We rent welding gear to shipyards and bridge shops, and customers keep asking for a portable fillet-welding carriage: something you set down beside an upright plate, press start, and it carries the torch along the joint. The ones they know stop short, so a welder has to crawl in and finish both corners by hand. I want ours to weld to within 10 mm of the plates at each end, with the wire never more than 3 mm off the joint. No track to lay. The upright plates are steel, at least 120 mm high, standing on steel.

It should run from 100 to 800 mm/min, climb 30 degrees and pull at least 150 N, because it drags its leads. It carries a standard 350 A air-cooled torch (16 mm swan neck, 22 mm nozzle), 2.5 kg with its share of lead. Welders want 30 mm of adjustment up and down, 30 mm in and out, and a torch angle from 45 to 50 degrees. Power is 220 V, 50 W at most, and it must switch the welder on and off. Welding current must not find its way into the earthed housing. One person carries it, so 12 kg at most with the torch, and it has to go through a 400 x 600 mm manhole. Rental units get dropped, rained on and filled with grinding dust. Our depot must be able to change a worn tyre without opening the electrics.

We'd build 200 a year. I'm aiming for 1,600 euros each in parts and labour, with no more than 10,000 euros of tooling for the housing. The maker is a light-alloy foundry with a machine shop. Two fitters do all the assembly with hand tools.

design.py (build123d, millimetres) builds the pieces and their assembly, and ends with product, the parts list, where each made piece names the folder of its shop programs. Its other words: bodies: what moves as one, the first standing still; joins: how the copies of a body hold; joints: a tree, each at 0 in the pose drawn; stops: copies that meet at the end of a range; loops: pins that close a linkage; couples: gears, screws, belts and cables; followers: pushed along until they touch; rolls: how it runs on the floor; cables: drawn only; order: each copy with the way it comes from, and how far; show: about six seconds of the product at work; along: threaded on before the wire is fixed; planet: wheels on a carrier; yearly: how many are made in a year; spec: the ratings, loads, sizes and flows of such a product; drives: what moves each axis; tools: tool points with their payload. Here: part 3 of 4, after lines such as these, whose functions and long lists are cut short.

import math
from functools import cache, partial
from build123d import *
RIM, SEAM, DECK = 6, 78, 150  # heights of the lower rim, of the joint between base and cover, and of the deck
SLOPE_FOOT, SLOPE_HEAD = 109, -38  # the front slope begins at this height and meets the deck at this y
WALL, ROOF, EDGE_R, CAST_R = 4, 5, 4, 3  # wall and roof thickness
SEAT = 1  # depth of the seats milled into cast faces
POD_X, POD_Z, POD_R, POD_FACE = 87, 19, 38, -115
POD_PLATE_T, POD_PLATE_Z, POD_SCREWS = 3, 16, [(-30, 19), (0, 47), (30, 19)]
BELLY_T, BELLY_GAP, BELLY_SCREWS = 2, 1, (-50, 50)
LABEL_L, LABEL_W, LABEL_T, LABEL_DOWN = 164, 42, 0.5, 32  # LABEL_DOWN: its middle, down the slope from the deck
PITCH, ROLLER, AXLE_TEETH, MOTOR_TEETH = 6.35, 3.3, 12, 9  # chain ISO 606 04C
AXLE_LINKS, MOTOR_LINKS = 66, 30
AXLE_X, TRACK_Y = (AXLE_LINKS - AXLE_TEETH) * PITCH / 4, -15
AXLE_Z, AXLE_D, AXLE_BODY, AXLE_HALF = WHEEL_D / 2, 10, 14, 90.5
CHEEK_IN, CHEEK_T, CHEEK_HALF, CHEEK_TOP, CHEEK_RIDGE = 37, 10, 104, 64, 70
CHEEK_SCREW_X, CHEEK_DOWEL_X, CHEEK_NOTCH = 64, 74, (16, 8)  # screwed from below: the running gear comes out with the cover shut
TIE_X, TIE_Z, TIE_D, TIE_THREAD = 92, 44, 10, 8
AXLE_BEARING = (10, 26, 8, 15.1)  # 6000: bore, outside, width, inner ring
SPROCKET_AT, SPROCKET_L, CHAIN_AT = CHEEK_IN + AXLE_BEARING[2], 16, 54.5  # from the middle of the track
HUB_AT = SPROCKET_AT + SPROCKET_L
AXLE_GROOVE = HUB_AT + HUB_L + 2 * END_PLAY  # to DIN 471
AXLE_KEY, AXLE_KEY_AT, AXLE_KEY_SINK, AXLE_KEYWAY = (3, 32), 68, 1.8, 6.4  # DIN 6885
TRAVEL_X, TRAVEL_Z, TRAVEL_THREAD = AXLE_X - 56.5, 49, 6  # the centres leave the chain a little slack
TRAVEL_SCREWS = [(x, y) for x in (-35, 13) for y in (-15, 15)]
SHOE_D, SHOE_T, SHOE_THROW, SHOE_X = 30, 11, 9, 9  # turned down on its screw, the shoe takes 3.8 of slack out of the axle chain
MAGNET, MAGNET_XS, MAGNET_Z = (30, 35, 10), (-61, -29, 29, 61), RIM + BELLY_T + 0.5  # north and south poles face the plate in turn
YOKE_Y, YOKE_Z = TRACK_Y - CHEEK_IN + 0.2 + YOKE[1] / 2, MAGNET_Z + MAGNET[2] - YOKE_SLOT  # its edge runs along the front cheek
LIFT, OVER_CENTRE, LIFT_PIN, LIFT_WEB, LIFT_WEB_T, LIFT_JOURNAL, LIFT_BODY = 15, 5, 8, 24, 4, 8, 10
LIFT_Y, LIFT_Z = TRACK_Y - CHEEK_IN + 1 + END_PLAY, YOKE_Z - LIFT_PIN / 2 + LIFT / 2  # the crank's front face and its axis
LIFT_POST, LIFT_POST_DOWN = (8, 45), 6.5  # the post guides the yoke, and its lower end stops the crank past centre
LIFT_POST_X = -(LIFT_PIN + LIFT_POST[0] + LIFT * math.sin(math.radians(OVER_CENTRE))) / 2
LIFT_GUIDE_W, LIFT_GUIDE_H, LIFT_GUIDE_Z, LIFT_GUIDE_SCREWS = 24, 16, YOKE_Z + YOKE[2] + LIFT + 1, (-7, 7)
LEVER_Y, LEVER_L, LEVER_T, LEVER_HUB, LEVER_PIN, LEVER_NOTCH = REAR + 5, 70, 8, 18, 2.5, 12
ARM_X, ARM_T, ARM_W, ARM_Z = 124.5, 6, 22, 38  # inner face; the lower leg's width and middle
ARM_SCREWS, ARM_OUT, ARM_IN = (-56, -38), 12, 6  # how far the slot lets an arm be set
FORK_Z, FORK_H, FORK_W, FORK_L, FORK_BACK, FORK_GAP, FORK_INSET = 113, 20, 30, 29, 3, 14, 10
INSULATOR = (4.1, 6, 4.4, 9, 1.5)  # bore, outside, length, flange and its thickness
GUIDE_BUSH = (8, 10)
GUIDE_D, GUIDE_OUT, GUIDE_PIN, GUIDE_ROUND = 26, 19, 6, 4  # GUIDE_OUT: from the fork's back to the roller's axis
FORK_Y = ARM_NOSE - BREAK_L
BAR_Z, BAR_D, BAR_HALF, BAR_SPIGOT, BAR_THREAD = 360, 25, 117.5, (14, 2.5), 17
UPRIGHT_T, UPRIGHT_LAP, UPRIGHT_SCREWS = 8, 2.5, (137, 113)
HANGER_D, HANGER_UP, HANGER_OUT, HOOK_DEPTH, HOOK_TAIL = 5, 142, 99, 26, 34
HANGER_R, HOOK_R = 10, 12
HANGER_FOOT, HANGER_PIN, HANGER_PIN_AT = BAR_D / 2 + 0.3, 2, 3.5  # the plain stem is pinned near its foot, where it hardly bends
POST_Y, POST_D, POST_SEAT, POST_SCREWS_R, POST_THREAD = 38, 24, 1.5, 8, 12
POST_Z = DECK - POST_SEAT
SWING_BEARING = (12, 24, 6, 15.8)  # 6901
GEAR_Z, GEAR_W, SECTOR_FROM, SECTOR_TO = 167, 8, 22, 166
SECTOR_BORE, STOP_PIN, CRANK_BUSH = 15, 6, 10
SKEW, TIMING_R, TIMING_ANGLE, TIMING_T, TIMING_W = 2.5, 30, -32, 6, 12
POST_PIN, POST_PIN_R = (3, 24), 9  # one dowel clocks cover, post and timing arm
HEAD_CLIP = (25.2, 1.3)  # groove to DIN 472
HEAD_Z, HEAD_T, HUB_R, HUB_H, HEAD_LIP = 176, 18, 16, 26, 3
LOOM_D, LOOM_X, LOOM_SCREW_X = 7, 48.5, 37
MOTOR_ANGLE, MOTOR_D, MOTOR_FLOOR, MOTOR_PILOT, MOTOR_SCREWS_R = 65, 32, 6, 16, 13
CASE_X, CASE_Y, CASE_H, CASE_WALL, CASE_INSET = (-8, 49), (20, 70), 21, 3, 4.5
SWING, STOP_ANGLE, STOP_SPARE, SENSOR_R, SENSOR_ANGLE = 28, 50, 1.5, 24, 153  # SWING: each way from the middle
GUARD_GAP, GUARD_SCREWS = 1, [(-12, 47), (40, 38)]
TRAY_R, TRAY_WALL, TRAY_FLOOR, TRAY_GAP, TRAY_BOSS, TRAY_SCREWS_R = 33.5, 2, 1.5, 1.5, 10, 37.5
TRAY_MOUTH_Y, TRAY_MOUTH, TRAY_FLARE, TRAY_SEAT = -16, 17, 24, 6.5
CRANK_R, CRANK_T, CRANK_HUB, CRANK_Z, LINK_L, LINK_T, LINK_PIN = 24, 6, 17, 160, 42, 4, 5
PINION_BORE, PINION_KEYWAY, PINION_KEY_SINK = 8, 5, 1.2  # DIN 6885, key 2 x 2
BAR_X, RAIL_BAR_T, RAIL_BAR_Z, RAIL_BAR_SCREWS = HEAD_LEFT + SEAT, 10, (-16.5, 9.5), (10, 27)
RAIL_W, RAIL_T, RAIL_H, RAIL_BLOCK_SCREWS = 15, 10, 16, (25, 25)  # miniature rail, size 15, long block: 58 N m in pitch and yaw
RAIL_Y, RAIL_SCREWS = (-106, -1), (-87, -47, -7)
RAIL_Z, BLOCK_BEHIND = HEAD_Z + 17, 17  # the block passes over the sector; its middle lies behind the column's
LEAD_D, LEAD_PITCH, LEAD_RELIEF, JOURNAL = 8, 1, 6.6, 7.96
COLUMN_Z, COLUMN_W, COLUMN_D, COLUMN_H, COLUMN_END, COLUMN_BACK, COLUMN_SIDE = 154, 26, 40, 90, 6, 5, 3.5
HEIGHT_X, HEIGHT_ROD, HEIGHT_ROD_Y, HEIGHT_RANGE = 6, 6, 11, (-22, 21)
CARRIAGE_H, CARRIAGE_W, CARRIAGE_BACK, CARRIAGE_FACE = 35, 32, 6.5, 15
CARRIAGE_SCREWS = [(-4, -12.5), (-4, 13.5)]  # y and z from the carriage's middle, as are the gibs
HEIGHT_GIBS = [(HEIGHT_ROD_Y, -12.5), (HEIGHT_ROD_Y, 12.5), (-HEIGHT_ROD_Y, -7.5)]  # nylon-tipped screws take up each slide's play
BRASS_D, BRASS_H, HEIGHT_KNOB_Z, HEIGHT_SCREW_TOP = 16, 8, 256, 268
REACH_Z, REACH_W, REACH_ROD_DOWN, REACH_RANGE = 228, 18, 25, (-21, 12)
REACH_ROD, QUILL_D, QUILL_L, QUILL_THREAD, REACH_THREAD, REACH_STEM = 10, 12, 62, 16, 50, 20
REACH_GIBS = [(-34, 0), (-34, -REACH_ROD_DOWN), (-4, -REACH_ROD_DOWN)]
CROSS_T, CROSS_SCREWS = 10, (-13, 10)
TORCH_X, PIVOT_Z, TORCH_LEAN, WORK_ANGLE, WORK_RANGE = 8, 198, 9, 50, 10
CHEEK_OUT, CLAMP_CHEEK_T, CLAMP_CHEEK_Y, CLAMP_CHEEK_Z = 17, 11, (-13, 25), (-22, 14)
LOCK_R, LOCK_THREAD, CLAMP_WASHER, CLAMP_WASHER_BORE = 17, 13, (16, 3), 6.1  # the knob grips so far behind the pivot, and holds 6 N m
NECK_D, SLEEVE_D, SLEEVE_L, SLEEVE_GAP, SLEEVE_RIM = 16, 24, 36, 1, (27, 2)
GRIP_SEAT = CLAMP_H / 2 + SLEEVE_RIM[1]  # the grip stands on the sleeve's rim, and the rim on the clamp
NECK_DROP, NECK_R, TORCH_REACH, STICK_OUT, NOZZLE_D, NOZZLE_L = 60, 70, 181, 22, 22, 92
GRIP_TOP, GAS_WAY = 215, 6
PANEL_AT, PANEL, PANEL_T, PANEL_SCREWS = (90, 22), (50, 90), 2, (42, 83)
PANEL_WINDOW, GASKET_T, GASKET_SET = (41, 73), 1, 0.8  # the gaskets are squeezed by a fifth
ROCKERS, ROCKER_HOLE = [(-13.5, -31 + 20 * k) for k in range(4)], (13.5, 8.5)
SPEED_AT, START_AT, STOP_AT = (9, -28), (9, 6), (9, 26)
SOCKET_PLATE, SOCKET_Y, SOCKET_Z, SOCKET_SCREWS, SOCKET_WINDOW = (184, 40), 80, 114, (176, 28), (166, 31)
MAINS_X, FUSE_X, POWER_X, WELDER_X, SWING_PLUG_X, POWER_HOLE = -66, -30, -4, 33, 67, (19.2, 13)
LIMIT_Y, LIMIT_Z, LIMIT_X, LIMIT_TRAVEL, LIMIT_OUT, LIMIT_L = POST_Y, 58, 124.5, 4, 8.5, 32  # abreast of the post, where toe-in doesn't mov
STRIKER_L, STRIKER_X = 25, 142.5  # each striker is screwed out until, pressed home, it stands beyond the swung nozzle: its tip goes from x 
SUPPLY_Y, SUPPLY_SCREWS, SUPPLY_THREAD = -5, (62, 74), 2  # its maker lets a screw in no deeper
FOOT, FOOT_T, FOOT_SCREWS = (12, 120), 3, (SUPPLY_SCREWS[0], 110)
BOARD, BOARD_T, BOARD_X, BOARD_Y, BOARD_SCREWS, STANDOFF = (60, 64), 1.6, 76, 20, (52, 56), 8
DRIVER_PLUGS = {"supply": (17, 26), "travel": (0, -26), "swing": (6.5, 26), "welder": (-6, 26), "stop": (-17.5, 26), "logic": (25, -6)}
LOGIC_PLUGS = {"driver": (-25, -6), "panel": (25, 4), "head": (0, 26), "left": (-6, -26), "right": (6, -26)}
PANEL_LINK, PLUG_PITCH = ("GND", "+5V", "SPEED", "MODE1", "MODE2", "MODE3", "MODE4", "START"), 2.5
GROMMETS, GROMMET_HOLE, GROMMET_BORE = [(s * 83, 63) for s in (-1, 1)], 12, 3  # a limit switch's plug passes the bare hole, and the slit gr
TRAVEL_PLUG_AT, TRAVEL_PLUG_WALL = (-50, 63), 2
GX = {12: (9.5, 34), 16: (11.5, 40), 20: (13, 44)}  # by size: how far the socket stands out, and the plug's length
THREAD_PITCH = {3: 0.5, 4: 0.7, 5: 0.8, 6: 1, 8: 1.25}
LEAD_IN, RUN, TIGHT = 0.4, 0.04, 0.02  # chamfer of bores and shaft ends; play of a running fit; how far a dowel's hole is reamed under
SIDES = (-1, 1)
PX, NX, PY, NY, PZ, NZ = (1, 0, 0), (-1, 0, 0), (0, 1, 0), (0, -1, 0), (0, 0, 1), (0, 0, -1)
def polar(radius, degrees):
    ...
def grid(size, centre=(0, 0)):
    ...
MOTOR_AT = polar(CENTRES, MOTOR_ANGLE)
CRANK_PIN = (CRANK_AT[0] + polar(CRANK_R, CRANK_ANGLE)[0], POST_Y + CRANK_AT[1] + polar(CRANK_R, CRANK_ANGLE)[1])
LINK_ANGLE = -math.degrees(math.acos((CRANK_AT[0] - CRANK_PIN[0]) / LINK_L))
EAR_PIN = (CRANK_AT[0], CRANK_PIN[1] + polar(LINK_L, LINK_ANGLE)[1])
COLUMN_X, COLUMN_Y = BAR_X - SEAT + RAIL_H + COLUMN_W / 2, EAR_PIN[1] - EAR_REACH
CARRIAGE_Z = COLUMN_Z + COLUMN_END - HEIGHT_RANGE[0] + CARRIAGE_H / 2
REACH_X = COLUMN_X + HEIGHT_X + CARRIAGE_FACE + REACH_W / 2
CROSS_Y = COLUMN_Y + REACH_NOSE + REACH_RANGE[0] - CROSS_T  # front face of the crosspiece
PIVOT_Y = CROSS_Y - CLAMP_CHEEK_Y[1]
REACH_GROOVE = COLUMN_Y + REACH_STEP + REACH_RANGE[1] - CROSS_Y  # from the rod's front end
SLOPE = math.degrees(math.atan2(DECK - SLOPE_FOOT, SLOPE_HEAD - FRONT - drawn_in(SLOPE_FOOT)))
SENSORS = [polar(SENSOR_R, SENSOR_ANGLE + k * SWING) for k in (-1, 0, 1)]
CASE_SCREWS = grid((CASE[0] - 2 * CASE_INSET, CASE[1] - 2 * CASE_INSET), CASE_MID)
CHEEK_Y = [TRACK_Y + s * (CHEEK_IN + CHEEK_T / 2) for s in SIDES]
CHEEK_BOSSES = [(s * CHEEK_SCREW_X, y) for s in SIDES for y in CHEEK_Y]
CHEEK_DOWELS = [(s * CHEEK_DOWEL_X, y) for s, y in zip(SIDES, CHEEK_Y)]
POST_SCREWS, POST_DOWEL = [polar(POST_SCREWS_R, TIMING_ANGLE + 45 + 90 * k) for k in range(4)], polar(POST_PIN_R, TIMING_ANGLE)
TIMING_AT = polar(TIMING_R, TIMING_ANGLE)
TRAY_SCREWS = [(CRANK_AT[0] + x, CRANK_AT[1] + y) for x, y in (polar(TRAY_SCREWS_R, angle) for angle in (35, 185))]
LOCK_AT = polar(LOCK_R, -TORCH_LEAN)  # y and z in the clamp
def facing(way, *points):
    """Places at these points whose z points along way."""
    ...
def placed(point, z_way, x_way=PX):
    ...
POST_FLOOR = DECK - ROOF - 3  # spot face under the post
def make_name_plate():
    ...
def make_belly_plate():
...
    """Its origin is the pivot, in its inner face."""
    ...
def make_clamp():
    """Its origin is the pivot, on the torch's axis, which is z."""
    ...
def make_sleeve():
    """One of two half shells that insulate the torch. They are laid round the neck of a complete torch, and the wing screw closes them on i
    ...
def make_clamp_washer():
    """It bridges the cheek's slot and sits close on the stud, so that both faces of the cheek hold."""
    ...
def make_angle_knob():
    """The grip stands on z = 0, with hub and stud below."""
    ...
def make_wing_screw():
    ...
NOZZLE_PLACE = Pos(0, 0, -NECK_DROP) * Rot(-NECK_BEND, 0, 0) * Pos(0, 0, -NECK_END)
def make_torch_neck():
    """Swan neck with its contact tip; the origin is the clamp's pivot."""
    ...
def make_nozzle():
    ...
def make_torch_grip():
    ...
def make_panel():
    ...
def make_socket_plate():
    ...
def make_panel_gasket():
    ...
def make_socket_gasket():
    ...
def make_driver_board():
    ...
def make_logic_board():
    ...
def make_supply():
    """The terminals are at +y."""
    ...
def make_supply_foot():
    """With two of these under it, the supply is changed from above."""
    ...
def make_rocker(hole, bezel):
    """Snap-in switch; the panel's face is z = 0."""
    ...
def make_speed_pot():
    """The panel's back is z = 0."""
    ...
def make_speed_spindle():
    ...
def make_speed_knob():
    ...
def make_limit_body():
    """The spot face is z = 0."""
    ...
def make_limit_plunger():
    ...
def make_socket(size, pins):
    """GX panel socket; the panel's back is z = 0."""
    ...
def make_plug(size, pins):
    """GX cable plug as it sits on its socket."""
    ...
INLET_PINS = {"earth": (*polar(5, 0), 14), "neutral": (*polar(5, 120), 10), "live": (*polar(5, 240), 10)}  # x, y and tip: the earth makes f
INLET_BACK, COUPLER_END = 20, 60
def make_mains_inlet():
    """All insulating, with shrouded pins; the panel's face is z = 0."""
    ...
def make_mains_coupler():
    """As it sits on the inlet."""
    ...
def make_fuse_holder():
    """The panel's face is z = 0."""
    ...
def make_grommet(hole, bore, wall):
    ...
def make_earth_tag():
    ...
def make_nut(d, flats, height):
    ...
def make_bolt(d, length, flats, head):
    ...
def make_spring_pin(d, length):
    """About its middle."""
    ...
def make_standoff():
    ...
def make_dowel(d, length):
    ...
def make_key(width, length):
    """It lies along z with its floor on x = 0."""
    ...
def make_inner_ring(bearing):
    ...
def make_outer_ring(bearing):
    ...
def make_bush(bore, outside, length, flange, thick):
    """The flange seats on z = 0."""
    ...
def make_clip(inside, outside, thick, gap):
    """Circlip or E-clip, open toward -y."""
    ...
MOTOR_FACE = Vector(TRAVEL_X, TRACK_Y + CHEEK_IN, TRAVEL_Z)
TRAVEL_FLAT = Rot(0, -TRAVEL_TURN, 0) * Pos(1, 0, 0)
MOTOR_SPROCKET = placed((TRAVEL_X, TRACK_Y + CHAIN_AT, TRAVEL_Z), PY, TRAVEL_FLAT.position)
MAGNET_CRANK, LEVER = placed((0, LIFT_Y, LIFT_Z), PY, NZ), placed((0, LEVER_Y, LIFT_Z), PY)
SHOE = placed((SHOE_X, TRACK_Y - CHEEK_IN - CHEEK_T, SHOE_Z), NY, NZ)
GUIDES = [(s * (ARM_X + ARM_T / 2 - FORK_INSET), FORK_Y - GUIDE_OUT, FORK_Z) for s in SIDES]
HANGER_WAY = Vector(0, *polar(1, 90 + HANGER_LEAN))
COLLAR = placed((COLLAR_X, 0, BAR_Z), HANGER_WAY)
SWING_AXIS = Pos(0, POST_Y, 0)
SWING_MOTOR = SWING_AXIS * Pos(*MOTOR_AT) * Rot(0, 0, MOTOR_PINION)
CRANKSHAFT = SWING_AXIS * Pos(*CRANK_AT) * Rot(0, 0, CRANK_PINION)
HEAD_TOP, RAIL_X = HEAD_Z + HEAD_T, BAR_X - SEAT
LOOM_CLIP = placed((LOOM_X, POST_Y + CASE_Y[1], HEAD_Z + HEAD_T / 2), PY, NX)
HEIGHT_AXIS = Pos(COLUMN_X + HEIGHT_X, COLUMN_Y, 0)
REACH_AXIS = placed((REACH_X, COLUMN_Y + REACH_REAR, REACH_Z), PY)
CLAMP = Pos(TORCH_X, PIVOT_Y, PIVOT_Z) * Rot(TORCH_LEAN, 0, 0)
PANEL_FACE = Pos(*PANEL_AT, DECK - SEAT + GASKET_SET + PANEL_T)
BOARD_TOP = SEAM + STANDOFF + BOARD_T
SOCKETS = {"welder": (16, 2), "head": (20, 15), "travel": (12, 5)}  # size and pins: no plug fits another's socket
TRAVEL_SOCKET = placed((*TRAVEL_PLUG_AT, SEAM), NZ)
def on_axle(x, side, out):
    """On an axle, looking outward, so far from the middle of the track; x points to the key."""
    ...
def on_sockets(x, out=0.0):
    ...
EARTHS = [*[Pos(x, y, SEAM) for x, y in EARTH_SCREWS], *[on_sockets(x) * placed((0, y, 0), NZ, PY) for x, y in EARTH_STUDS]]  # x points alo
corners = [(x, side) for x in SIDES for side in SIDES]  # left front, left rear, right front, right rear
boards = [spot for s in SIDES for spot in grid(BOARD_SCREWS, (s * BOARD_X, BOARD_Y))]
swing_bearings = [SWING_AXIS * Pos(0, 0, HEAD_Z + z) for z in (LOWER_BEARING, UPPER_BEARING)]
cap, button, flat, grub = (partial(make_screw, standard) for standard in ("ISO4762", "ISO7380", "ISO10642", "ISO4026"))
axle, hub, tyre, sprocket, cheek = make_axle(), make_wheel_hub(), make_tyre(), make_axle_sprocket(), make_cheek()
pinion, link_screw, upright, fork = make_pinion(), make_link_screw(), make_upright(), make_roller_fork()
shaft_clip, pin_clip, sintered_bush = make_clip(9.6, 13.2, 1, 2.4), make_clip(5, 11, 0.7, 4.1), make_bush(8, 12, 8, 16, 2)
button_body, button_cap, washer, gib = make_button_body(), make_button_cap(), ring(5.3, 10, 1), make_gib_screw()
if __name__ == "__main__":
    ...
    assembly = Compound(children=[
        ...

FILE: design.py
        *[p * button(5, 10) for p in facing(NY, *[(s * POD_X + x, POD_FACE - POD_PLATE_T, z) for s in SIDES for x, z in POD_SCREWS])],  # Pod screw
        Pos(0, SLOPE_HEAD, DECK) * Rot(SLOPE, 0, 0) * Pos(0, -LABEL_DOWN, 0) * make_name_plate(),  # Name plate-1
        Pos(0, 0, RIM) * make_belly_plate(),  # Belly plate-1
        *[p * flat(3, 8) for p in facing(NZ, *[(x, y, RIM) for x in BELLY_SCREWS for y in CHEEK_Y])],  # Belly screw
        Pos(0, TRACK_Y - CHAIN_AT, RIM + BELLY_T) * make_wear_strip(),  # Wear strip-1

        Pos(0, TRACK_Y - CHEEK_IN, 0) * Rot(0, 0, 180) * cheek,  # Cheek-1
        Pos(0, TRACK_Y + CHEEK_IN, 0) * cheek,  # Cheek-2
        *[placed((x, y, RIM + BELLY_T + CHEEK_NOTCH[1]), NZ) * cap(5, 60) for x, y in CHEEK_BOSSES],  # Cheek screw
        *[Pos(x, y, CHEEK_TOP - 6) * make_dowel(4, 12) for x, y in CHEEK_DOWELS],  # Cheek dowel
        *[placed((s * TIE_X, TRACK_Y, TIE_Z), PY) * make_cheek_tie() for s in SIDES],  # Cheek tie
        *[placed((x * TIE_X, TRACK_Y + side * (CHEEK_IN + CHEEK_T), TIE_Z), (0, side, 0)) * flat(4, 16) for x, side in corners],  # Tie screw
        *[on_axle(x, 1, 0) * axle for x in SIDES],  # Axle
        *[on_axle(*at, CHEEK_IN) * make_inner_ring(AXLE_BEARING) for at in corners],  # Axle bearing inner ring
        *[on_axle(*at, CHEEK_IN) * make_outer_ring(AXLE_BEARING) for at in corners],  # Axle bearing outer ring
        *[on_axle(*at, AXLE_KEY_AT) * Pos(AXLE_D / 2 - AXLE_KEY_SINK, 0, 0) * make_key(*AXLE_KEY) for at in corners],  # Axle key
        *[on_axle(*at, SPROCKET_AT) * sprocket for at in corners if at != (-1, 1)],  # Axle sprocket
        on_axle(-1, 1, SPROCKET_AT) * make_axle_spacer(),  # Axle spacer-1
        *[on_axle(*at, HUB_AT) * hub for at in corners],  # Wheel hub
        *[on_axle(*at, HUB_AT) * tyre for at in corners],  # Tyre
        *[on_axle(*at, AXLE_GROOVE) * shaft_clip for at in corners],  # Axle circlip
        placed((-AXLE_X, TRACK_Y - CHAIN_AT, AXLE_Z), NY) * make_chain(AXLE_CHAIN),  # Axle chain-1
        placed(MOTOR_SPROCKET.position, NY) * make_chain(MOTOR_CHAIN),  # Motor chain-1
        SHOE * Pos(-SHOE_THROW, 0, 0) * make_chain_shoe(),  # Chain shoe-1
        SHOE * Pos(0, 0, SHOE_T) * washer,  # Shoe washer-1
        SHOE * Pos(0, 0, SHOE_T + 1) * make_bolt(5, 20, 8, 3.5),  # Shoe screw-1
        placed(MOTOR_FACE, PY) * make_travel_motor(),  # Travel motor-1
        placed(MOTOR_FACE, PY, TRAVEL_FLAT.position) * make_travel_shaft(),  # Travel motor shaft-1
        *[placed(MOTOR_FACE, PY) * Pos(x, y, CHEEK_T) * ring(4.3, 9, 0.8) for x, y in TRAVEL_SCREWS],  # Travel motor washer
        *[placed(MOTOR_FACE, PY) * Pos(x, y, CHEEK_T + 0.8) * button(4, 16) for x, y in TRAVEL_SCREWS],  # Travel motor screw
        placed(MOTOR_FACE, PY) * Pos(0, 0, CHEEK_T) * sintered_bush,  # Travel bush-1
        MOTOR_SPROCKET * make_motor_sprocket(),  # Motor sprocket-1
        MOTOR_SPROCKET * facing(PX, (8, 0, 8))[0] * grub(4, 5),  # Sprocket set screw-1
        Pos(0, YOKE_Y, YOKE_Z) * make_magnet_yoke(),  # Magnet yoke-1
        *[Pos(x, YOKE_Y, MAGNET_Z) * make_magnet() for x in MAGNET_XS],  # Magnet
        *[placed((x, YOKE_Y, MAGNET_Z), NZ) * flat(4, 16) for x in MAGNET_XS],  # Magnet screw
        Pos(LIFT_POST_X, YOKE_Y, YOKE_Z - LIFT_POST_DOWN) * make_dowel(*LIFT_POST),  # Magnet post-1
        Pos(LIFT_POST_X, YOKE_Y, LIFT_GUIDE_Z) * make_magnet_guide(),  # Magnet guide-1
        *[placed((LIFT_POST_X + x, SHOE.position.Y, LIFT_GUIDE_Z + LIFT_GUIDE_H / 2), NY) * flat(4, 16) for x in LIFT_GUIDE_SCREWS],  # Magnet guide screw
        *[placed((0, TRACK_Y + s * CHEEK_IN, LIFT_Z), (0, -s, 0)) * make_bush(LIFT_JOURNAL, CRANK_BUSH, 9.5, 15, 1) for s in SIDES],  # Magnet bush
        MAGNET_CRANK * make_magnet_crank(),  # Magnet crank-1
        LEVER * make_magnet_lever(),  # Magnet lever-1
        Pos(0, LEVER_Y + LEVER_T / 2, LIFT_Z) * make_spring_pin(LEVER_PIN, 16),  # Lever pin-1
        LEVER * Pos(LEVER_L, 0, LEVER_T) * make_lever_knob(),  # Lever knob-1
        LEVER * placed((LEVER_L, 0, 0), NZ) * flat(4, 14),  # Lever screw-1

        *[Pos(s * (ARM_X + ARM_T / 2), 0, 0) * make_guide_arm() for s in SIDES],  # Guide arm
        *[placed((s * (ARM_X + ARM_T), y, ARM_Z), (s, 0, 0), PZ) * washer for s in SIDES for y in ARM_SCREWS],  # Arm washer
        *[placed((s * (ARM_X + ARM_T + 1), y, ARM_Z), (s, 0, 0), PZ) * button(5, 16) for s in SIDES for y in ARM_SCREWS],  # Arm screw
        *[Pos(s * (ARM_X + ARM_T / 2), FORK_Y, FORK_Z) * make_heat_break() for s in SIDES],  # Heat break
        *[Pos(x, FORK_Y, z) * Rot(0, 180 * (x < 0), 0) * fork for x, _, z in GUIDES],  # Roller fork
        *[placed((s * (ARM_X + ARM_T / 2), FORK_Y - FORK_BACK, FORK_Z), NY) * make_bush(*INSULATOR) for s in SIDES],  # Insulating bush
        *[placed((s * (ARM_X + ARM_T / 2), FORK_Y - FORK_BACK - INSULATOR[4], FORK_Z), NY) * button(4, 25) for s in SIDES],  # Fork screw
        *[Pos(at) * make_guide_roller() for at in GUIDES],  # Guide roller
        *[Pos(at) * Pos(0, 0, -GUIDE_BUSH[1] / 2) * ring(GUIDE_PIN, *GUIDE_BUSH) for at in GUIDES],  # Roller bush
        *[Pos(at) * Pos(0, 0, FORK_H / 2) * make_roller_pin() for at in GUIDES],  # Roller pin
        *[Pos(at) * Pos(0, 0, -FORK_H / 2 - 0.85) * pin_clip for at in GUIDES],  # Roller clip

        *[Pos(s * BAR_HALF, 0, BAR_Z) * Rot(0, 0, 180 * (s < 0)) * upright for s in SIDES],  # Upright
        *[placed((s * (BAR_HALF + UPRIGHT_T), 0, z), (s, 0, 0), PZ) * button(5, 16) for s in SIDES for z in UPRIGHT_SCREWS],  # Upright screw
        placed((0, 0, BAR_Z), PX, PZ) * make_handle_bar(),  # Handle bar-1
        *[placed((s * (BAR_HALF + UPRIGHT_T), 0, BAR_Z), (s, 0, 0), PZ) * flat(6, 20) for s in SIDES],  # Bar screw
        placed(COLLAR.position, PX, HANGER_WAY) * make_hanger_collar(),  # Hanger collar-1
        COLLAR * placed((0, 0, -BAR_D / 2 - 8), NZ) * cap(5, 8),  # Collar set screw-1
        COLLAR * Pos(0, 0, HANGER_FOOT) * make_hanger(),  # Hanger-1
        COLLAR * placed((0, 0, HANGER_FOOT + HANGER_PIN_AT), PX, PZ) * make_spring_pin(HANGER_PIN, 16),  # Hanger pin-1

        SWING_AXIS * Pos(0, 0, POST_Z) * make_post(),  # Post-1
        *[SWING_AXIS * placed((x, y, POST_FLOOR), NZ) * cap(4, 12) for x, y in POST_SCREWS],  # Post screw
        SWING_AXIS * Pos(*POST_DOWEL, GEAR_Z - 0.5 - POST_PIN[1]) * make_dowel(*POST_PIN),  # Post dowel-1
        SWING_AXIS * Pos(0, 0, GEAR_Z - TIMING_T) * Rot(0, 0, TIMING_ANGLE) * make_timing_arm(),  # Timing arm-1
        SWING_AXIS * Pos(*TIMING_AT, GEAR_Z + GEAR_W) * washer,  # Timing washer-1
        SWING_AXIS * Pos(*TIMING_AT, GEAR_Z + GEAR_W + 1) * cap(5, 16),  # Timing screw-1
        SWING_AXIS * Pos(0, 0, GEAR_Z) * make_sector(),  # Sector-1
        SWING_AXIS * Pos(0, 0, GEAR_Z) * make_sector_spacer(),  # Sector spacer-1
        *[p * make_inner_ring(SWING_BEARING) for p in swing_bearings],  # Swing bearing inner ring
        *[p * make_outer_ring(SWING_BEARING) for p in swing_bearings],  # Swing bearing outer ring
        swing_bearings[0] * Pos(0, 0, SWING_BEARING[2]) * make_inner_spacer(),  # Inner spacer-1
        swing_bearings[0] * Pos(0, 0, SWING_BEARING[2]) * make_outer_spacer(),  # Outer spacer-1
        swing_bearings[0] * Pos(0, 0, -1.25) * make_clip(20, HEAD_CLIP[0], 1.2, 5.2),  # Head circlip-1
        swing_bearings[1] * Pos(0, 0, SWING_BEARING[2]) * ring(8.4, 16, 1.6),  # Post washer-1
        swing_bearings[1] * Pos(0, 0, SWING_BEARING[2] + 1.6) * button(8, 12),  # Post top screw-1
        SWING_AXIS * Pos(0, 0, HEAD_Z) * make_head(),  # Head-1
        SWING_AXIS * Pos(*polar(SENSOR_R, STOP_ANGLE), HEAD_Z - 8) * make_dowel(STOP_PIN, 16),  # Stop pin-1
        *[SWING_AXIS * Pos(x, y, HEAD_Z - 0.2) * make_sensor() for x, y in SENSORS],  # Swing sensor
        *[SWING_AXIS * Pos(x, y, HEAD_TOP) * make_nut(5, 7, 2.5) for x, y in SENSORS],  # Sensor nut
        SWING_AXIS * Pos(*MOTOR_AT, HEAD_Z + MOTOR_FLOOR) * make_swing_motor(),  # Swing motor-1
        SWING_MOTOR * Pos(0, 0, HEAD_Z + MOTOR_FLOOR) * make_swing_shaft(),  # Swing motor shaft-1
        *[SWING_AXIS * placed((x, y, HEAD_Z), NZ) * flat(3, 10) for x, y in grid(polar(2 * MOTOR_SCREWS_R, 45), MOTOR_AT)],  # Swing motor screw
        SWING_MOTOR * Pos(PINION_BORE / 2 - PINION_KEY_SINK, 0, GEAR_Z + GEAR_W / 2) * make_key(2, 7),  # Pinion key-1
        *[p * Pos(0, 0, GEAR_Z) * pinion for p in (SWING_MOTOR, CRANKSHAFT)],  # Pinion
        SWING_MOTOR * Pos(0, 0, GEAR_Z - 0.72) * make_clip(6, 12, 0.7, 5.2),  # Pinion clip-1
        SWING_AXIS * Pos(0, 0, HEAD_Z) * make_gear_guard(),  # Gear guard-1
        *[SWING_AXIS * placed((x, y, HEAD_Z - GEAR_W), NZ) * flat(3, 12) for x, y in GUARD_SCREWS],  # Guard screw
        SWING_AXIS * Pos(0, 0, DECK + TRAY_GAP) * make_crank_guard(),  # Crank guard-1
        *[SWING_AXIS * placed((x, y, DECK + TRAY_GAP + TRAY_SEAT), NZ) * cap(3, 16) for x, y in TRAY_SCREWS],  # Crank guard screw
        SWING_AXIS * Pos(0, 0, HEAD_TOP) * make_motor_case(),  # Motor case-1
        *[SWING_AXIS * Pos(x, y, HEAD_TOP + CASE_H) * cap(3, 30) for x, y in CASE_SCREWS],  # Case screw
        LOOM_CLIP * make_loom_clip(),  # Loom clip-1
        LOOM_CLIP * Pos(LOOM_X - LOOM_SCREW_X, 0, 2.4) * button(4, 8),  # Loom screw-1
        *[CRANKSHAFT * placed((0, 0, z), way) * make_bush(PINION_BORE, CRANK_BUSH, 7.5, 15, 1) for z, way in ((HEAD_Z, NZ), (HEAD_TOP, PZ))],  # Crank bush
        CRANKSHAFT * Pos(0, 0, CRANK_Z) * make_crankshaft(),  # Crankshaft-1
        CRANKSHAFT * Pos(PINION_BORE / 2 - PINION_KEY_SINK, 0, CRANK_Z + CRANK_KEY_AT) * make_key(*CRANK_KEY),  # Crank key-1
        CRANKSHAFT * Pos(0, 0, CRANK_Z) * make_crank(),  # Crank-1
        CRANKSHAFT * placed((-7.99, 0, CRANK_Z + CRANK_T / 2), NX, PZ) * grub(3, 4),  # Crank set screw-1

        Pos(*CRANK_PIN, CRANK_Z - LINK_T - 0.1) * Rot(0, 0, LINK_ANGLE) * make_link(),  # Link-1
        *[placed((x, y, CRANK_Z), NZ) * link_screw for x, y in (CRANK_PIN, EAR_PIN)],  # Link screw
        Pos(BAR_X, POST_Y, RAIL_Z) * make_rail_bar(),  # Rail bar-1
        *[placed((BAR_X - RAIL_BAR_T, POST_Y + y, HEAD_Z + HEAD_T / 2), NX, PZ) * cap(5, 20) for y in RAIL_BAR_SCREWS],  # Rail bar screw
        placed((RAIL_X, POST_Y, RAIL_Z), PX, PY) * make_rail(),  # Rail-1
        *[placed((RAIL_X + 5.5, POST_Y + y, RAIL_Z), PX, PY) * cap(3, 12) for y in RAIL_SCREWS],  # Rail screw
        placed((RAIL_X, COLUMN_Y + BLOCK_BEHIND, RAIL_Z), PX, PY) * make_rail_block(),  # Rail block-1

        Pos(COLUMN_X, COLUMN_Y, COLUMN_Z) * make_column(),  # Column-1
        *[placed((RAIL_X + RAIL_H + COLUMN_BACK, y, z), PX, PY) * flat(3, 8) for y, z in grid(RAIL_BLOCK_SCREWS, (COLUMN_Y + BLOCK_BEHIND, RAIL_Z))],  # Column screw
        *[HEIGHT_AXIS * Pos(0, s * HEIGHT_ROD_Y, COLUMN_Z) * make_dowel(HEIGHT_ROD, COLUMN_H) for s in SIDES],  # Height rod
        HEIGHT_AXIS * Pos(0, 0, CARRIAGE_Z) * make_carriage(),  # Carriage-1
        *[HEIGHT_AXIS * placed((HEIGHT_ROD / 2, y, CARRIAGE_Z + z), PX, PY) * gib for y, z in HEIGHT_GIBS],  # Height gib
        HEIGHT_AXIS * Pos(0, 0, COLUMN_Z) * make_height_screw(),  # Height screw-1
        HEIGHT_AXIS * Pos(0, 0, COLUMN_Z - 0.78) * pin_clip,  # Height clip-1
        HEIGHT_AXIS * Pos(0, 0, COLUMN_Z + COLUMN_H) * make_brass_collar(),  # Brass collar-1
        HEIGHT_AXIS * Pos(0, 0, HEIGHT_KNOB_Z) * make_height_knob(),  # Height knob-1
        *[HEIGHT_AXIS * placed((0, JOURNAL / 2 + 4, z + 4), PY) * grub(4, 4) for z in (COLUMN_Z + COLUMN_H, HEIGHT_KNOB_Z)],  # Height set screw
        Pos(REACH_X, COLUMN_Y, REACH_Z) * make_reach_block(),  # Reach block-1
        *[placed((REACH_X + REACH_W / 2, COLUMN_Y + y, CARRIAGE_Z + z), PX, PY) * flat(4, 25) for y, z in CARRIAGE_SCREWS],  # Reach block screw
        *[placed((REACH_X + (REACH_ROD if z else QUILL_D) / 2, COLUMN_Y + y, REACH_Z + z), PX, PY) * gib for y, z in REACH_GIBS],  # Reach gib
        REACH_AXIS * sintered_bush,  # Reach bush-1
        REACH_AXIS * Pos(0, 0, -6) * make_reach_screw(),  # Reach screw-1
        REACH_AXIS * Pos(0, 0, 2.05) * make_reach_knob(),  # Reach knob-1
        REACH_AXIS * placed((JOURNAL / 2 + 5, 0, 8.05), PX, PZ) * grub(4, 5),  # Reach set screw-1
        placed((REACH_X, CROSS_Y, REACH_Z), PY) * make_quill(),  # Quill-1
        placed((REACH_X, CROSS_Y, REACH_Z - REACH_ROD_DOWN), PY) * make_reach_rod(),  # Reach rod-1
        placed((REACH_X, CROSS_Y + REACH_GROOVE, REACH_Z - REACH_ROD_DOWN), PY) * shaft_clip,  # Rod circlip-1
        Pos(REACH_X, CROSS_Y, REACH_Z) * make_crosspiece(),  # Crosspiece-1
        *[placed((REACH_X - d / 2 - 6, CROSS_Y + CROSS_T / 2, REACH_Z + z), NX, PZ) * grub(4, 6) for d, z in ((QUILL_D - RUN, 0), (REACH_ROD - 0.05, -REACH_ROD_DOWN))],  # Crosspiece set screw

        Pos(TORCH_X + CHEEK_OUT, PIVOT_Y, PIVOT_Z) * make_clamp_cheek(),  # Clamp cheek-1
        *[placed((TORCH_X + CHEEK_OUT + CLAMP_CHEEK_T / 2, CROSS_Y + CROSS_T, PIVOT_Z + z), PY) * flat(4, 16) for z in CROSS_SCREWS],  # Clamp cheek screw
        Pos(TORCH_X + CHEEK_OUT + CLAMP_CHEEK_T / 2, PIVOT_Y, PIVOT_Z + CLAMP_CHEEK_Z[1]) * button(5, 8),  # Angle stop screw-1
        CLAMP * make_clamp(),  # Clamp-1
        CLAMP * placed((CHEEK_OUT + CLAMP_CHEEK_T, *LOCK_AT), PX, PZ) * make_clamp_washer(),  # Clamp washer-1
        CLAMP * placed((CHEEK_OUT + CLAMP_CHEEK_T + CLAMP_WASHER[1] + 1.5, *LOCK_AT), PX, PZ) * make_angle_knob(),  # Angle knob-1
        CLAMP * placed((-SLEEVE_D / 2 - 25, 0, 0), NX, PY) * make_wing_screw(),  # Wing screw-1
        *[CLAMP * Pos(0, 0, GRIP_SEAT - SLEEVE_L) * Rot(0, 0, turn) * make_sleeve() for turn in (0, 180)],  # Sleeve
        CLAMP * make_torch_neck(),  # Torch neck-1
        CLAMP * NOZZLE_PLACE * make_nozzle(),  # Nozzle-1
        CLAMP * make_torch_grip(),  # Torch grip-1

        Pos(*PANEL_AT, DECK - SEAT) * make_panel_gasket(),  # Panel gasket-1
        PANEL_FACE * Pos(0, 0, -PANEL_T) * make_panel(),  # Panel-1
        *[PANEL_FACE * Pos(at) * button(3, 8) for at in grid(PANEL_SCREWS)],  # Panel screw
        *[PANEL_FACE * Pos(at) * make_rocker(ROCKER_HOLE, 1.5) for at in ROCKERS],  # Mode switch
        PANEL_FACE * Pos(*SPEED_AT, -PANEL_T) * make_speed_pot(),  # Speed pot-1
        PANEL_FACE * Pos(*SPEED_AT, -PANEL_T) * make_speed_spindle(),  # Speed spindle-1
        PANEL_FACE * Pos(SPEED_AT) * make_nut(7, 10, 2),  # Pot nut-1
        PANEL_FACE * Pos(*SPEED_AT, 2.6) * make_speed_knob(),  # Speed knob-1
        PANEL_FACE * Pos(START_AT) * button_body,  # Start button-1
        PANEL_FACE * Pos(START_AT) * button_cap,  # Start cap-1
        PANEL_FACE * Pos(STOP_AT) * button_body,  # Stop button-1
        PANEL_FACE * Pos(STOP_AT) * button_cap,  # Stop cap-1
        *[PANEL_FACE * Pos(*at, -PANEL_T - 2) * make_nut(12, 14, 2) for at in (START_AT, STOP_AT)],  # Button nut
        on_sockets(0, -GASKET_SET) * make_socket_gasket(),  # Socket gasket-1
        on_sockets(0) * make_socket_plate(),  # Socket plate-1
        *[on_sockets(0, PANEL_T) * Pos(at) * button(3, 8) for at in grid(SOCKET_SCREWS)],  # Socket plate screw
        on_sockets(MAINS_X, PANEL_T) * make_mains_inlet(),  # Mains socket-1
        on_sockets(MAINS_X, PANEL_T) * make_mains_coupler(),  # Mains plug-1
        on_sockets(MAINS_X, -3) * make_nut(20, 24, 3),  # Mains socket nut-1
        on_sockets(WELDER_X) * make_socket(*SOCKETS["welder"]),  # Welder socket-1
        on_sockets(WELDER_X) * make_plug(*SOCKETS["welder"]),  # Welder plug-1
        on_sockets(SWING_PLUG_X) * make_socket(*SOCKETS["head"]),  # Head socket-1
        on_sockets(SWING_PLUG_X) * make_plug(*SOCKETS["head"]),  # Head plug-1
        on_sockets(WELDER_X, PANEL_T) * make_nut(16, 18, 2),  # Welder socket nut-1
        on_sockets(SWING_PLUG_X, PANEL_T) * make_nut(20, 23, 2),  # Head socket nut-1
        TRAVEL_SOCKET * make_socket(*SOCKETS["travel"]),  # Travel socket-1
        TRAVEL_SOCKET * make_plug(*SOCKETS["travel"]),  # Travel plug-1
        TRAVEL_SOCKET * Pos(0, 0, TRAVEL_PLUG_WALL) * make_nut(12, 14, 2),  # Travel socket nut-1
        on_sockets(FUSE_X, PANEL_T) * make_fuse_holder(),  # Fuse holder-1
        on_sockets(FUSE_X, -2) * make_nut(12, 14, 2),  # Fuse holder nut-1
        on_sockets(POWER_X, PANEL_T) * make_rocker(POWER_HOLE, 1.8),  # Power switch-1
        *[placed((s * LIMIT_X, LIMIT_Y, LIMIT_Z), (s, 0, 0), PZ) * make_limit_body() for s in SIDES],  # Limit switch
        *[placed((s * LIMIT_X, LIMIT_Y, LIMIT_Z), (s, 0, 0), PZ) * make_limit_plunger() for s in SIDES],  # Limit plunger
        *[placed((s * STRIKER_X, LIMIT_Y, LIMIT_Z), (s, 0, 0), PZ) * make_bolt(5, STRIKER_L, 8, 3.5) for s in SIDES],  # Striker
        *[placed((s * (LIMIT_X + LIMIT_OUT), LIMIT_Y, LIMIT_Z), (s, 0, 0), PZ) * make_nut(5, 8, 2.5) for s in SIDES],  # Striker nut
        Pos(0, SUPPLY_Y, SEAM + FOOT_T) * make_supply(),  # Power supply-1
        *[Pos(s * SUPPLY_SCREWS[0] / 2, SUPPLY_Y, SEAM) * make_supply_foot() for s in SIDES],  # Supply foot
        *[placed((x, y, SEAM), NZ) * flat(3, 5) for x, y in grid(SUPPLY_SCREWS, (0, SUPPLY_Y))],  # Supply screw
        *[Pos(x, y, SEAM + FOOT_T) * button(3, 8) for x, y in grid(FOOT_SCREWS, (0, SUPPLY_Y))],  # Foot screw
        *[Pos(x, y, SEAM) * make_standoff() for x, y in boards],  # Standoff
        Pos(-BOARD_X, BOARD_Y, SEAM + STANDOFF) * make_driver_board(),  # Driver board-1
        Pos(BOARD_X, BOARD_Y, SEAM + STANDOFF) * make_logic_board(),  # Logic board-1
        *[Pos(x, y, BOARD_TOP) * button(3, 6) for x, y in boards],  # Board screw
        *[Pos(x, y, SEAM) * make_grommet(GROMMET_HOLE, GROMMET_BORE, ROOF) for x, y in GROMMETS],  # Grommet
        *[p * ring(5.3, 10, 0.6) for p in EARTHS],  # Earth washer
        *[p * Pos(0, 0, 0.6) * make_earth_tag() for p in EARTHS],  # Earth tag
        *[p * Pos(0, 0, 1.4) * button(5, 8) for p in EARTHS[:2]],  # Earth screw
        *[p * placed((0, 0, -PANEL_T), NZ) * button(5, 10) for p in EARTHS[2:]],  # Earth stud
        *[p * Pos(0, 0, 1.4) * make_nut(5, 8, 4.7) for p in EARTHS[2:]],  # Earth nut
    ])


def each(name, *numbers):
    """The copies 1 to n, or those that are named."""
    return [f"{name}-{k}" for k in (range(1, numbers[0] + 1) if len(numbers) == 1 else numbers)]


def made(name, material, finish, **more):
    return {name: {"folder": name.lower().replace(" ", "_"), "material": material, "finish": finish, **more}}


def bought(name, sold_as, material=None, finish=None, grams=None, **more):
    given = {"bought": sold_as, "material": material, "finish": finish, "grams": grams, **more}
    return {name: {word: value for word, value in given.items() if value}}


def thread(male, d, start, end, pitch=None):
    return {"male": male, "d": d, "pitch": pitch or THREAD_PITCH[d], "from": start, "to": end}


def along_z(male, d, start, end, pitch=None, at=(0, 0)):
    return thread(male, d, (*at, start), (*at, end), pitch)


def joint(name, kind, on, moves, at, axis, **more):
    return {"name": name, "type": kind, "on": on, "moves": moves, "at": tuple(at), "axis": axis, **more}


def put(copies, way=None, travel=0, **more):
    return {"put": [copies] if isinstance(copies, str) else copies, **({"from": tuple(way), "travel": travel} if way else {}), **more}


def group(name, *steps):
    return {"group": name, "steps": list(steps)}


def lead(d, finish, first, last, *stations):
    """A cable that leaves along first and arrives along last; a body's name holds for the points after it."""
    body, points = "frame", []
    for station in stations:
        if isinstance(station, str):
            body = station
        else:
            points.append((body, Vector(station)))
    ways = [Vector(first)] + [(b[1] - m[1]).normalized() + (m[1] - a[1]).normalized() for a, m, b in zip(points, points[1:], points[2:])] + [Vector(last)]
    return {"d": d, "finish": finish, "through": [[body, [round(v, 1) for v in at], [round(v, 3) for v in way.normalized()]] for (body, at), way in zip(points, ways)]}


def plug(board, name, up=0, pin=(0, 0)):
    """Where a lead leaves a board's connector, or so far above it; a single wire leaves by the pin that lies so many pitches from the middle."""
    x, y = (DRIVER_PLUGS if board < 0 else LOGIC_PLUGS)[name]
    return board * BOARD_X + x + PLUG_PITCH * pin[0], BOARD_Y + y + PLUG_PITCH * pin[1], BOARD_TOP + 7 + up


def panel_wire(d, finish, signal, *ends):
    k = PANEL_LINK.index(signal) - (len(PANEL_LINK) - 1) / 2
    bight = [(104 + k, 2, 110), (108 + k, -45, 102), (95, -66 - k, 98), (72 - k, -58, 104), (74 - k, -32, 116)]
    return lead(d, finish, PZ, PZ, plug(1, "panel", 0, (0, k)), plug(1, "panel", 8, (0, k)), *bight, *[under_panel(*end) for end in ends])


def head_lead(d, finish, first, *points):
    """It runs whole from its motor or sensor, by the clip and inside the loom's sleeve, to contacts of its own in the head's plug."""
    return lead(d, finish, first, NY, "head", *points, *LOOM)


def inlet_pin(name):
    return (on_sockets(MAINS_X, PANEL_T) * Pos(*INLET_PINS[name][:2], -INLET_BACK)).position


def terminal(k, up=0):
    """On the supply: live, neutral, earth, minus, plus."""
    return -33 + 9.5 * k, SUPPLY_Y + 42, SEAM + FOOT_T + 17 + up


def under_panel(at, down):
    return PANEL_AT[0] + at[0], PANEL_AT[1] + at[1], PANEL_FACE.position.Z - down


ALUMINIUM, SHEET, CAST, STEEL, FREE_STEEL, BRASS = "aluminium 6061-T6", "aluminium 5052-H32", "aluminium A356", "steel C45", "free-cutting steel 11SMnPb30", "brass C360"
GREY, BLACK, BLACKENED, RUBBER, RED = "#8894a0 paint", "black anodised", "blackened steel", "black rubber", "#7a2018 plastic"
TRAVEL_MOTOR = "worm gear motor 24 V 10 rpm, 4.6 N m, 0.8 A, 58 x 40, with encoder, long shaft 8 x 30"
SWING_GEARMOTOR = "planetary gear motor 32 mm, 24 V 4 rpm, 1.2 N m, 0.2 A, with encoder, keyed shaft 8"
GUIDEWAY = "profile rail and carriage miniature 15, long, 105 long, 6.37 kN"
POT, LIMIT = "sealed panel potentiometer 10k linear, body 16.5, spindle 6 x 15, bush M7", "plunger limit switch M12, plunger tapped M5, 24 V 2 A"
START, STOP = "panel push button 12 mm, momentary, normally open, 2 A, IP65", "panel push button 12 mm, latching, normally closed, 3 A, IP65"
TORCH = "gas-shielded welding torch 350 A, air-cooled, swan neck 16, nozzle 22"
CHAIN_RATIO, CHAIN_EFFICIENCY, GEAR_EFFICIENCY = AXLE_TEETH / MOTOR_TEETH, 0.91, 0.95  # CHAIN_EFFICIENCY: both chains
PATH_RANGE = (-0.1, 37.5)
WIRE_TIP = (CLAMP * NOZZLE_PLACE * Pos(0, 0, -NOZZLE_L - STICK_OUT)).position
GRIP_END, GRIP_WAY = (CLAMP * Pos(0, 0, GRIP_TOP)).position, (0, *polar(1, 90 + TORCH_LEAN))
HOOK = (COLLAR * Pos(HANGER_OUT + HOOK_R, 0, HANGER_UP - 2)).position
EARTH_TAGS = [(p * Pos(18, 0, 2.8)).position for p in EARTHS]
PLATE_Y = SOCKET_Y + GASKET_SET
CUPS = PLATE_Y - 11  # of the round connectors
LOOM = [*[(LOOM_CLIP * Pos(0, along, LOOM_D / 2 + 1.2)).position for along in (9, -7)], (49, 118, 162), "frame", (64, 130, 146), (92, 130, 144), (112, 142, 130), (104, 164, 118), (78, 162, SOCKET_Z),
        (SWING_PLUG_X, 140, SOCKET_Z), (SWING_PLUG_X, PLATE_Y + GX[20][1], SOCKET_Z)]

product = {
    "name": "Portable fillet-welding carriage with swinging torch",
    "yearly": 200,
    "pieces": {
        **made("Base", CAST, GREY), **made("Cover", CAST, GREY),
        **made("Pod plate", "phenolic laminate", "#c4561c plastic"),
        **made("Name plate", SHEET, "white paint"),
        **made("Belly plate", SHEET, "aluminium"),
        **made("Cheek", ALUMINIUM, "aluminium"),
        **made("Axle", STEEL, BLACKENED), **made("Axle spacer", ALUMINIUM, "aluminium"),
        **made("Wheel hub", ALUMINIUM, "aluminium"), **made("Tyre", "silicone", "#303032 rubber"),
        **made("Magnet yoke", "mild steel S235", "zinc steel"),
        **made("Guide arm", "structural steel S355", GREY),
        **made("Heat break", "phenolic laminate", "#c89424 plastic"),
        **made("Roller fork", "copper", "copper"), **made("Guide roller", "phosphor bronze", "bronze"), **made("Roller pin", FREE_STEEL, BLACKENED),
        **made("Upright", ALUMINIUM, GREY), **made("Handle bar", ALUMINIUM, "chrome"),
        **made("Hanger collar", ALUMINIUM, BLACK),
        **made("Hanger", "alloy steel 42CrMo4", BLACKENED),
        **made("Post", STEEL, "chrome"), **made("Sector", STEEL, BLACKENED), **made("Pinion", STEEL, BLACKENED),
        **made("Sector spacer", FREE_STEEL, BLACKENED), **made("Inner spacer", FREE_STEEL, BLACKENED), **made("Outer spacer", FREE_STEEL, BLACKENED),
        **made("Head", ALUMINIUM, BLACK, threads=[along_z(False, 5, 0, HEAD_T, 0.5, at) for at in SENSORS]),
        **made("Motor case", ALUMINIUM, BLACK), **made("Rail bar", ALUMINIUM, BLACK),
        **made("Crankshaft", STEEL, BLACKENED), **made("Crank", STEEL, BLACKENED), **made("Link", "brass C260", "brass"),
        **made("Column", ALUMINIUM, "#5a666c anodised"),
        **made("Carriage", BRASS, "brass", threads=[along_z(False, LEAD_D, -CARRIAGE_H / 2, CARRIAGE_H / 2, LEAD_PITCH)]),
        **made("Height screw", FREE_STEEL, BLACKENED, threads=[along_z(True, LEAD_D, *HEIGHT_THREAD, LEAD_PITCH)]),
        **made("Brass collar", BRASS, "brass"),
        **made("Reach block", ALUMINIUM, BLACK), **made("Crosspiece", ALUMINIUM, BLACK),
        **made("Quill", BRASS, "nickel", threads=[along_z(False, LEAD_D, QUILL_L - QUILL_THREAD, QUILL_L, LEAD_PITCH)]),
        **made("Reach screw", FREE_STEEL, BLACKENED, threads=[along_z(True, LEAD_D, -4.5 - REACH_THREAD, -4.5, LEAD_PITCH)]),
        **made("Reach rod", "stainless steel 303", "stainless steel"),
        **made("Clamp cheek", ALUMINIUM, "anodised aluminium"), **made("Clamp", ALUMINIUM, "anodised aluminium"),
        **made("Sleeve", "phenolic laminate", "black plastic"),
        **made("Panel", SHEET, "#7f8a8c paint"), **made("Socket plate", SHEET, "aluminium"),
        **made("Driver board", "FR4", "green"), **made("Logic board", "FR4", "green"),
        **made("Gear guard", SHEET, BLACK), **made("Clamp washer", FREE_STEEL, BLACKENED), **made("Supply foot", SHEET, "aluminium"),
        **made("Cheek tie", ALUMINIUM, "aluminium"), **made("Chain shoe", "phenolic laminate", "#6a4424 plastic"),
        **made("Magnet crank", STEEL, BLACKENED), **made("Magnet guide", ALUMINIUM, "anodised aluminium"), **made("Magnet lever", SHEET, BLACK),
        **made("Timing arm", "mild steel S235", BLACKENED), **made("Crank guard", "PA12", "black plastic"),
        **made("Panel gasket", "rubber CR", RUBBER), **made("Socket gasket", "rubber CR", RUBBER),

        **bought("Travel motor", TRAVEL_MOTOR, "steel", "zinc steel", 370, threads=[along_z(False, 4, -TRAVEL_THREAD, 0, at=at) for at in TRAVEL_SCREWS]),
        **bought("Travel motor shaft", TRAVEL_MOTOR, "steel", "steel", 20),
        **bought("Swing motor", SWING_GEARMOTOR, "steel", "black paint", 290, threads=[along_z(False, 3, 0, 6, at=at) for at in grid(polar(2 * MOTOR_SCREWS_R, 45))]),
        **bought("Swing motor shaft", SWING_GEARMOTOR, "steel", "steel", 13),
        **bought("Axle sprocket", "sprocket 04C-1, 12 teeth, bore 10, keyway 3", STEEL, BLACKENED, 23),
        **bought("Motor sprocket", "sprocket 04C-1, 9 teeth, D-bore 8 x 7, set screw M4", STEEL, BLACKENED, 14, threads=[thread(False, 4, (3.02, 0, 8), (8, 0, 8))]),
        **bought("Axle chain", f"roller chain 04C-1, simplex, {AXLE_LINKS} pitches", "steel", "grey steel", 58),
        **bought("Motor chain", f"roller chain 04C-1, simplex, {MOTOR_LINKS} pitches", "steel", "grey steel", 27),
        **bought("Axle bearing inner ring", "BEARING 6000", grams=6), **bought("Axle bearing outer ring", "BEARING 6000", grams=13),
        **bought("Swing bearing inner ring", "BEARING 6901", grams=4), **bought("Swing bearing outer ring", "BEARING 6901", grams=7),
        **bought("Travel bush", "flanged sintered bush 8 x 12 x 8, flange 16 x 2", "sintered bronze", "bronze"),
        **bought("Reach bush", "flanged sintered bush 8 x 12 x 8, flange 16 x 2", "sintered bronze", "bronze"),
        **bought("Crank bush", "flanged composite bush 8 x 10 x 7.5, flange 15", "steel, bronze and PTFE", "grey steel", 2),
        **bought("Magnet bush", "flanged composite bush 8 x 10 x 9.5, flange 15", "steel, bronze and PTFE", "grey steel", 3),
        **bought("Roller bush", "wrapped composite bush 6 x 8 x 10", "steel, bronze and PTFE", "grey steel", 2),
        **bought("Insulating bush", "insulating shoulder bush for M4, 6 x 2.9, flange 9 x 1.5", "PPS-GF40", "black plastic"),
        **bought("Wear strip", "self-adhesive nylon wear tape 12 x 0.5, 140 long", "PA6", "white plastic"),
        **bought("Rail", GUIDEWAY, "bearing steel", "steel", 111),
        **bought("Rail block", GUIDEWAY, "bearing steel", "steel", 92, threads=[along_z(False, 3, RAIL_H - 4, RAIL_H, at=at) for at in grid(RAIL_BLOCK_SCREWS)]),
        **bought("Magnet", "block magnet NdFeB N48H 30 x 35 x 10, countersunk hole", "NdFeB", "nickel", 77),
        **bought("Axle key", "parallel key DIN6885 A 3 x 3 x 32, steel C45", STEEL, "bright steel"),
        **bought("Crank key", "parallel key DIN6885 A 2 x 2 x 12, steel C45", STEEL, "bright steel"),
        **bought("Pinion key", "parallel key DIN6885 A 2 x 2 x 7, steel C45", STEEL, "bright steel"),
        **bought("Axle circlip", "shaft circlip DIN 471 10 x 1, groove 9.6 x 1.1", "spring steel", "blackened spring steel", flexible=True),
        **bought("Rod circlip", "shaft circlip DIN 471 10 x 1, groove 9.6 x 1.1", "spring steel", "blackened spring steel", flexible=True),
        **bought("Head circlip", "bore circlip DIN 472 24 x 1.2, groove 25.2 x 1.3", "spring steel", "blackened spring steel", flexible=True),
        **bought("Roller clip", "DIN6799 5"), **bought("Height clip", "DIN6799 5"), **bought("Pinion clip", "DIN6799 6"),
        **bought("Cover dowel", "ISO2338 4x10"), **bought("Stop pin", "ISO2338 6x16"), **bought("Height rod", "ISO2338 6x90"),
        **bought("Cheek dowel", "ISO2338 4x12"), **bought("Magnet post", "ISO2338 8x45"),
        **bought("Post dowel", "hardened dowel pin 3 m6 x 24, steel, ISO 8734", "hardened steel", "ground steel"),
        **bought("Lever pin", "slotted spring pin ISO 8752 2.5 x 16, heavy duty, 4.38 kN", "spring steel", "blackened spring steel", flexible=True),
        **bought("Hanger pin", "slotted spring pin ISO 8752 2 x 16, heavy duty, 2.82 kN", "spring steel", "blackened spring steel", flexible=True),
        **bought("Lever knob", "ball knob DIN 319 C16, M4, black", "bakelite", "black plastic", 3, threads=[along_z(False, 4, 0, 7.2)]),
        **{name: piece for slide in ("Height", "Reach") for name, piece in
           bought(f"{slide} gib", "self-locking set screw M4 x 5 with nylon tip and locking patch, socket 2", "steel", BLACKENED, threads=[along_z(True, 4, 1, 5)]).items()},
        **bought("Striker", "nylon hexagon screw M5 x 25", "PA6", "black plastic", threads=[along_z(True, 5, -STRIKER_L, 0)]),  # it insulates the plunger from the work
        **bought("Loom clip", "nylon P-clip 7 mm, 10 wide, M4, black", "PA6", "black plastic"),
        **bought("Link screw", "low-head shoulder screw 5 x 4.2, M4, class 12.9, with locking patch", "steel", BLACKENED, threads=[along_z(True, 4, -5.5, 0)]),
        **bought("Height knob", "star knob 35, bore 8, set screw M4", "bakelite", "black plastic", 16, threads=[thread(False, 4, (0, 4, 4), (0, 7, 4))]),
        **bought("Reach knob", "fluted knob 20, bore 8, set screw M4", "aluminium", BLACK, 9, threads=[thread(False, 4, (4, 0, 6), (10, 0, 6))]),
        **bought("Angle knob", "fluted knob 28, steel hub 12, M6 x 25 stud", "bakelite", "black plastic", 15, threads=[along_z(True, 6, -26.5, -1.5)]),
        **bought("Wing screw", "wing screw M5 x 25, DIN 316", "steel", BLACKENED, threads=[along_z(True, 5, -25, 0)]),
        **bought("Torch neck", TORCH, "brass", "black paint", 215, threads=[
            along_z(True, 12, GRIP_SEAT, GRIP_SEAT + 14, 1), thread(True, 14, NOZZLE_PLACE.position, (NOZZLE_PLACE * Pos(0, 0, -14)).position, 1)]),
        **bought("Nozzle", "gas nozzle 22 x 92, M14 x 1", "copper", "chrome", 125, threads=[along_z(False, 14, -14, 0, 1)]),
        **bought("Torch grip", "torch handle with kink guard, M12 x 1", "PA6-GF30", "black plastic", 210, threads=[along_z(False, 12, GRIP_SEAT, GRIP_SEAT + 15, 1)]),
        **bought("Swing sensor", "inductive sensor M5 x 0.5, 24 V, 1.5 mm", "stainless steel", "stainless steel", 4, threads=[along_z(True, 5, 0, 23, 0.5)]),
        **bought("Sensor nut", "thin panel nut M5x0.5, hexagon 7", "brass", "nickel", threads=[along_z(False, 5, 0, 2.5, 0.5)]),
        **bought("Limit switch", LIMIT, "brass", "nickel", 20, threads=[along_z(True, 12, -10, 0, 1)]),
        **bought("Limit plunger", LIMIT, "stainless steel", "stainless steel", 6, threads=[along_z(False, 5, LIMIT_OUT - STRIKER_L + 1.5, LIMIT_OUT)]),
        **bought("Mode switch", "sealed rectangular rocker switch 15 x 10.5, cut-out 13.5 x 8.5, 1-pole, 3 A, IP65", "PA6", "black plastic", 2),
        **bought("Power switch", "sealed rectangular rocker switch 21 x 15, cut-out 19.2 x 13, 1-pole, 250 V 6 A, IP65", "PA6", "black plastic", 4),
        **bought("Speed pot", POT, "zinc", "zinc steel", 5, threads=[along_z(True, 7, 0, 7, 0.75)]), **bought("Speed spindle", POT, "aluminium", "aluminium", 1),
        **bought("Pot nut", "thin panel nut M7x0.75, hexagon 10, 2 thick, brass", "brass", "nickel", threads=[along_z(False, 7, 0, 2, 0.75)]),
        **bought("Speed knob", "control knob for shaft 6 mm knurled 18T, 15 x 17, skirt 20, black", "ABS", "black plastic"),
        **bought("Start button", START, "PA6", "black plastic", 4, threads=[along_z(True, 12, -12, 0, 0.75)]), **bought("Start cap", START, "PA6", "#d8b020 plastic"),
        **bought("Stop button", STOP, "PA6", "black plastic", 4, threads=[along_z(True, 12, -12, 0, 0.75)]), **bought("Stop cap", STOP, "PA6", "black plastic"),
        **bought("Button nut", "thin panel nut M12x0.75, hexagon 14, 2 thick, brass", "brass", "nickel", threads=[along_z(False, 12, 0, 2, 0.75)]),
        **bought("Fuse holder", "panel fuse holder 5 x 20 with fuse T 1 A 250 V, M12", "PA6", "black plastic", 6, threads=[along_z(True, 12, -10, 0, 1)]),
        **bought("Fuse holder nut", "thin panel nut M12x1, hexagon 14, 2 thick, brass", "brass", "nickel", threads=[along_z(False, 12, 0, 2, 1)]),
        **bought("Mains socket", "insulated round mains inlet M20, 2 poles and leading earth, 250 V 10 A, IP65", "PA6-GF30", "black plastic", 13, threads=[along_z(True, 20, -9, 0, 1.5), along_z(True, 22, 3, 17, 1.5)]),
        **bought("Mains plug", "insulated round mains coupler with cord grip, 2 poles and leading earth, 250 V 10 A, IP65", "PA6-GF30", "black plastic", 30, threads=[along_z(False, 22, 7, 17, 1.5)]),
        **bought("Mains socket nut", "thin panel nut M20x1.5, hexagon 24, 3 thick, brass", "brass", "nickel", threads=[along_z(False, 20, 0, 3, 1.5)]),
        **bought("Welder socket", "GX aviation connector, 16 mm panel socket, 2 pins, 125 V, 7 A", "zinc", "nickel", 11, threads=[along_z(True, 16, 0, GX[16][0], 1)]),
        **bought("Welder plug", "GX aviation plug GX16-2, 2 contacts, 7 A", "zinc", "nickel", 23, threads=[along_z(False, 16, 5, GX[16][0], 1)]),
        **bought("Welder socket nut", "thin panel nut M16x1, hexagon 18, 2 thick, brass", "brass", "nickel", threads=[along_z(False, 16, 0, 2, 1)]),
        **bought("Head socket", "GX aviation connector, 20 mm panel socket, 15 pins, 125 V, 3 A", "zinc", "nickel", 18, threads=[along_z(True, 20, 0, GX[20][0], 1)]),
        **bought("Head plug", "GX aviation plug GX20-15, 15 contacts, 3 A", "zinc", "nickel", 34, threads=[along_z(False, 20, 5, GX[20][0], 1)]),
        **bought("Head socket nut", "thin panel nut M20x1, hexagon 23, 2 thick, brass", "brass", "nickel", threads=[along_z(False, 20, 0, 2, 1)]),
        **bought("Travel socket", "GX aviation connector, 12 mm panel socket, 5 pins, 125 V, 3 A", "zinc", "nickel", 6, threads=[along_z(True, 12, 0, GX[12][0], 1)]),
        **bought("Travel plug", "GX aviation plug GX12-5, 5 contacts, 5 mm cable, 125 V, 3 A", "zinc", "nickel", 13, threads=[along_z(False, 12, 5, GX[12][0], 1)]),
        **bought("Travel socket nut", "thin panel nut M12x1, hexagon 14, 2 thick, brass", "brass", "nickel", threads=[along_z(False, 12, 0, 2, 1)]),
        **bought("Power supply", "enclosed power supply 230 V to 24 V 50 W, 2.2 A, 99 x 82 x 30", "aluminium", "aluminium", 230, threads=[along_z(False, 3, 0, SUPPLY_THREAD, at=at) for at in grid(SUPPLY_SCREWS)]),
        **bought("Standoff", "brass board pillar M3, male-female, 8 high", "brass", "brass", threads=[along_z(True, 3, -6, 0), along_z(False, 3, 2, STANDOFF)]),
        **bought("Grommet", "slit rubber grommet for a 12 mm hole, 12 x 3, 5 mm panel", "rubber", RUBBER),
        **bought("Earth tag", "crimp ring terminal M5, 0.5-1.5 mm2", "copper", "tin"), **bought("Earth nut", "ISO4032 M5"),
        **bought("Earth washer", "toothed lock washer DIN 6798 A 5.3", "spring steel", "zinc steel"),
        **bought("Striker nut", "ISO4035 M5"), **bought("Travel motor washer", "ISO7089 M4"), **bought("Arm washer", "ISO7089 M5"), **bought("Shoe washer", "ISO7089 M5"),
        **bought("Timing washer", "ISO7089 M5", finish=BLACKENED), **bought("Post washer", "ISO7089 M8", finish=BLACKENED),
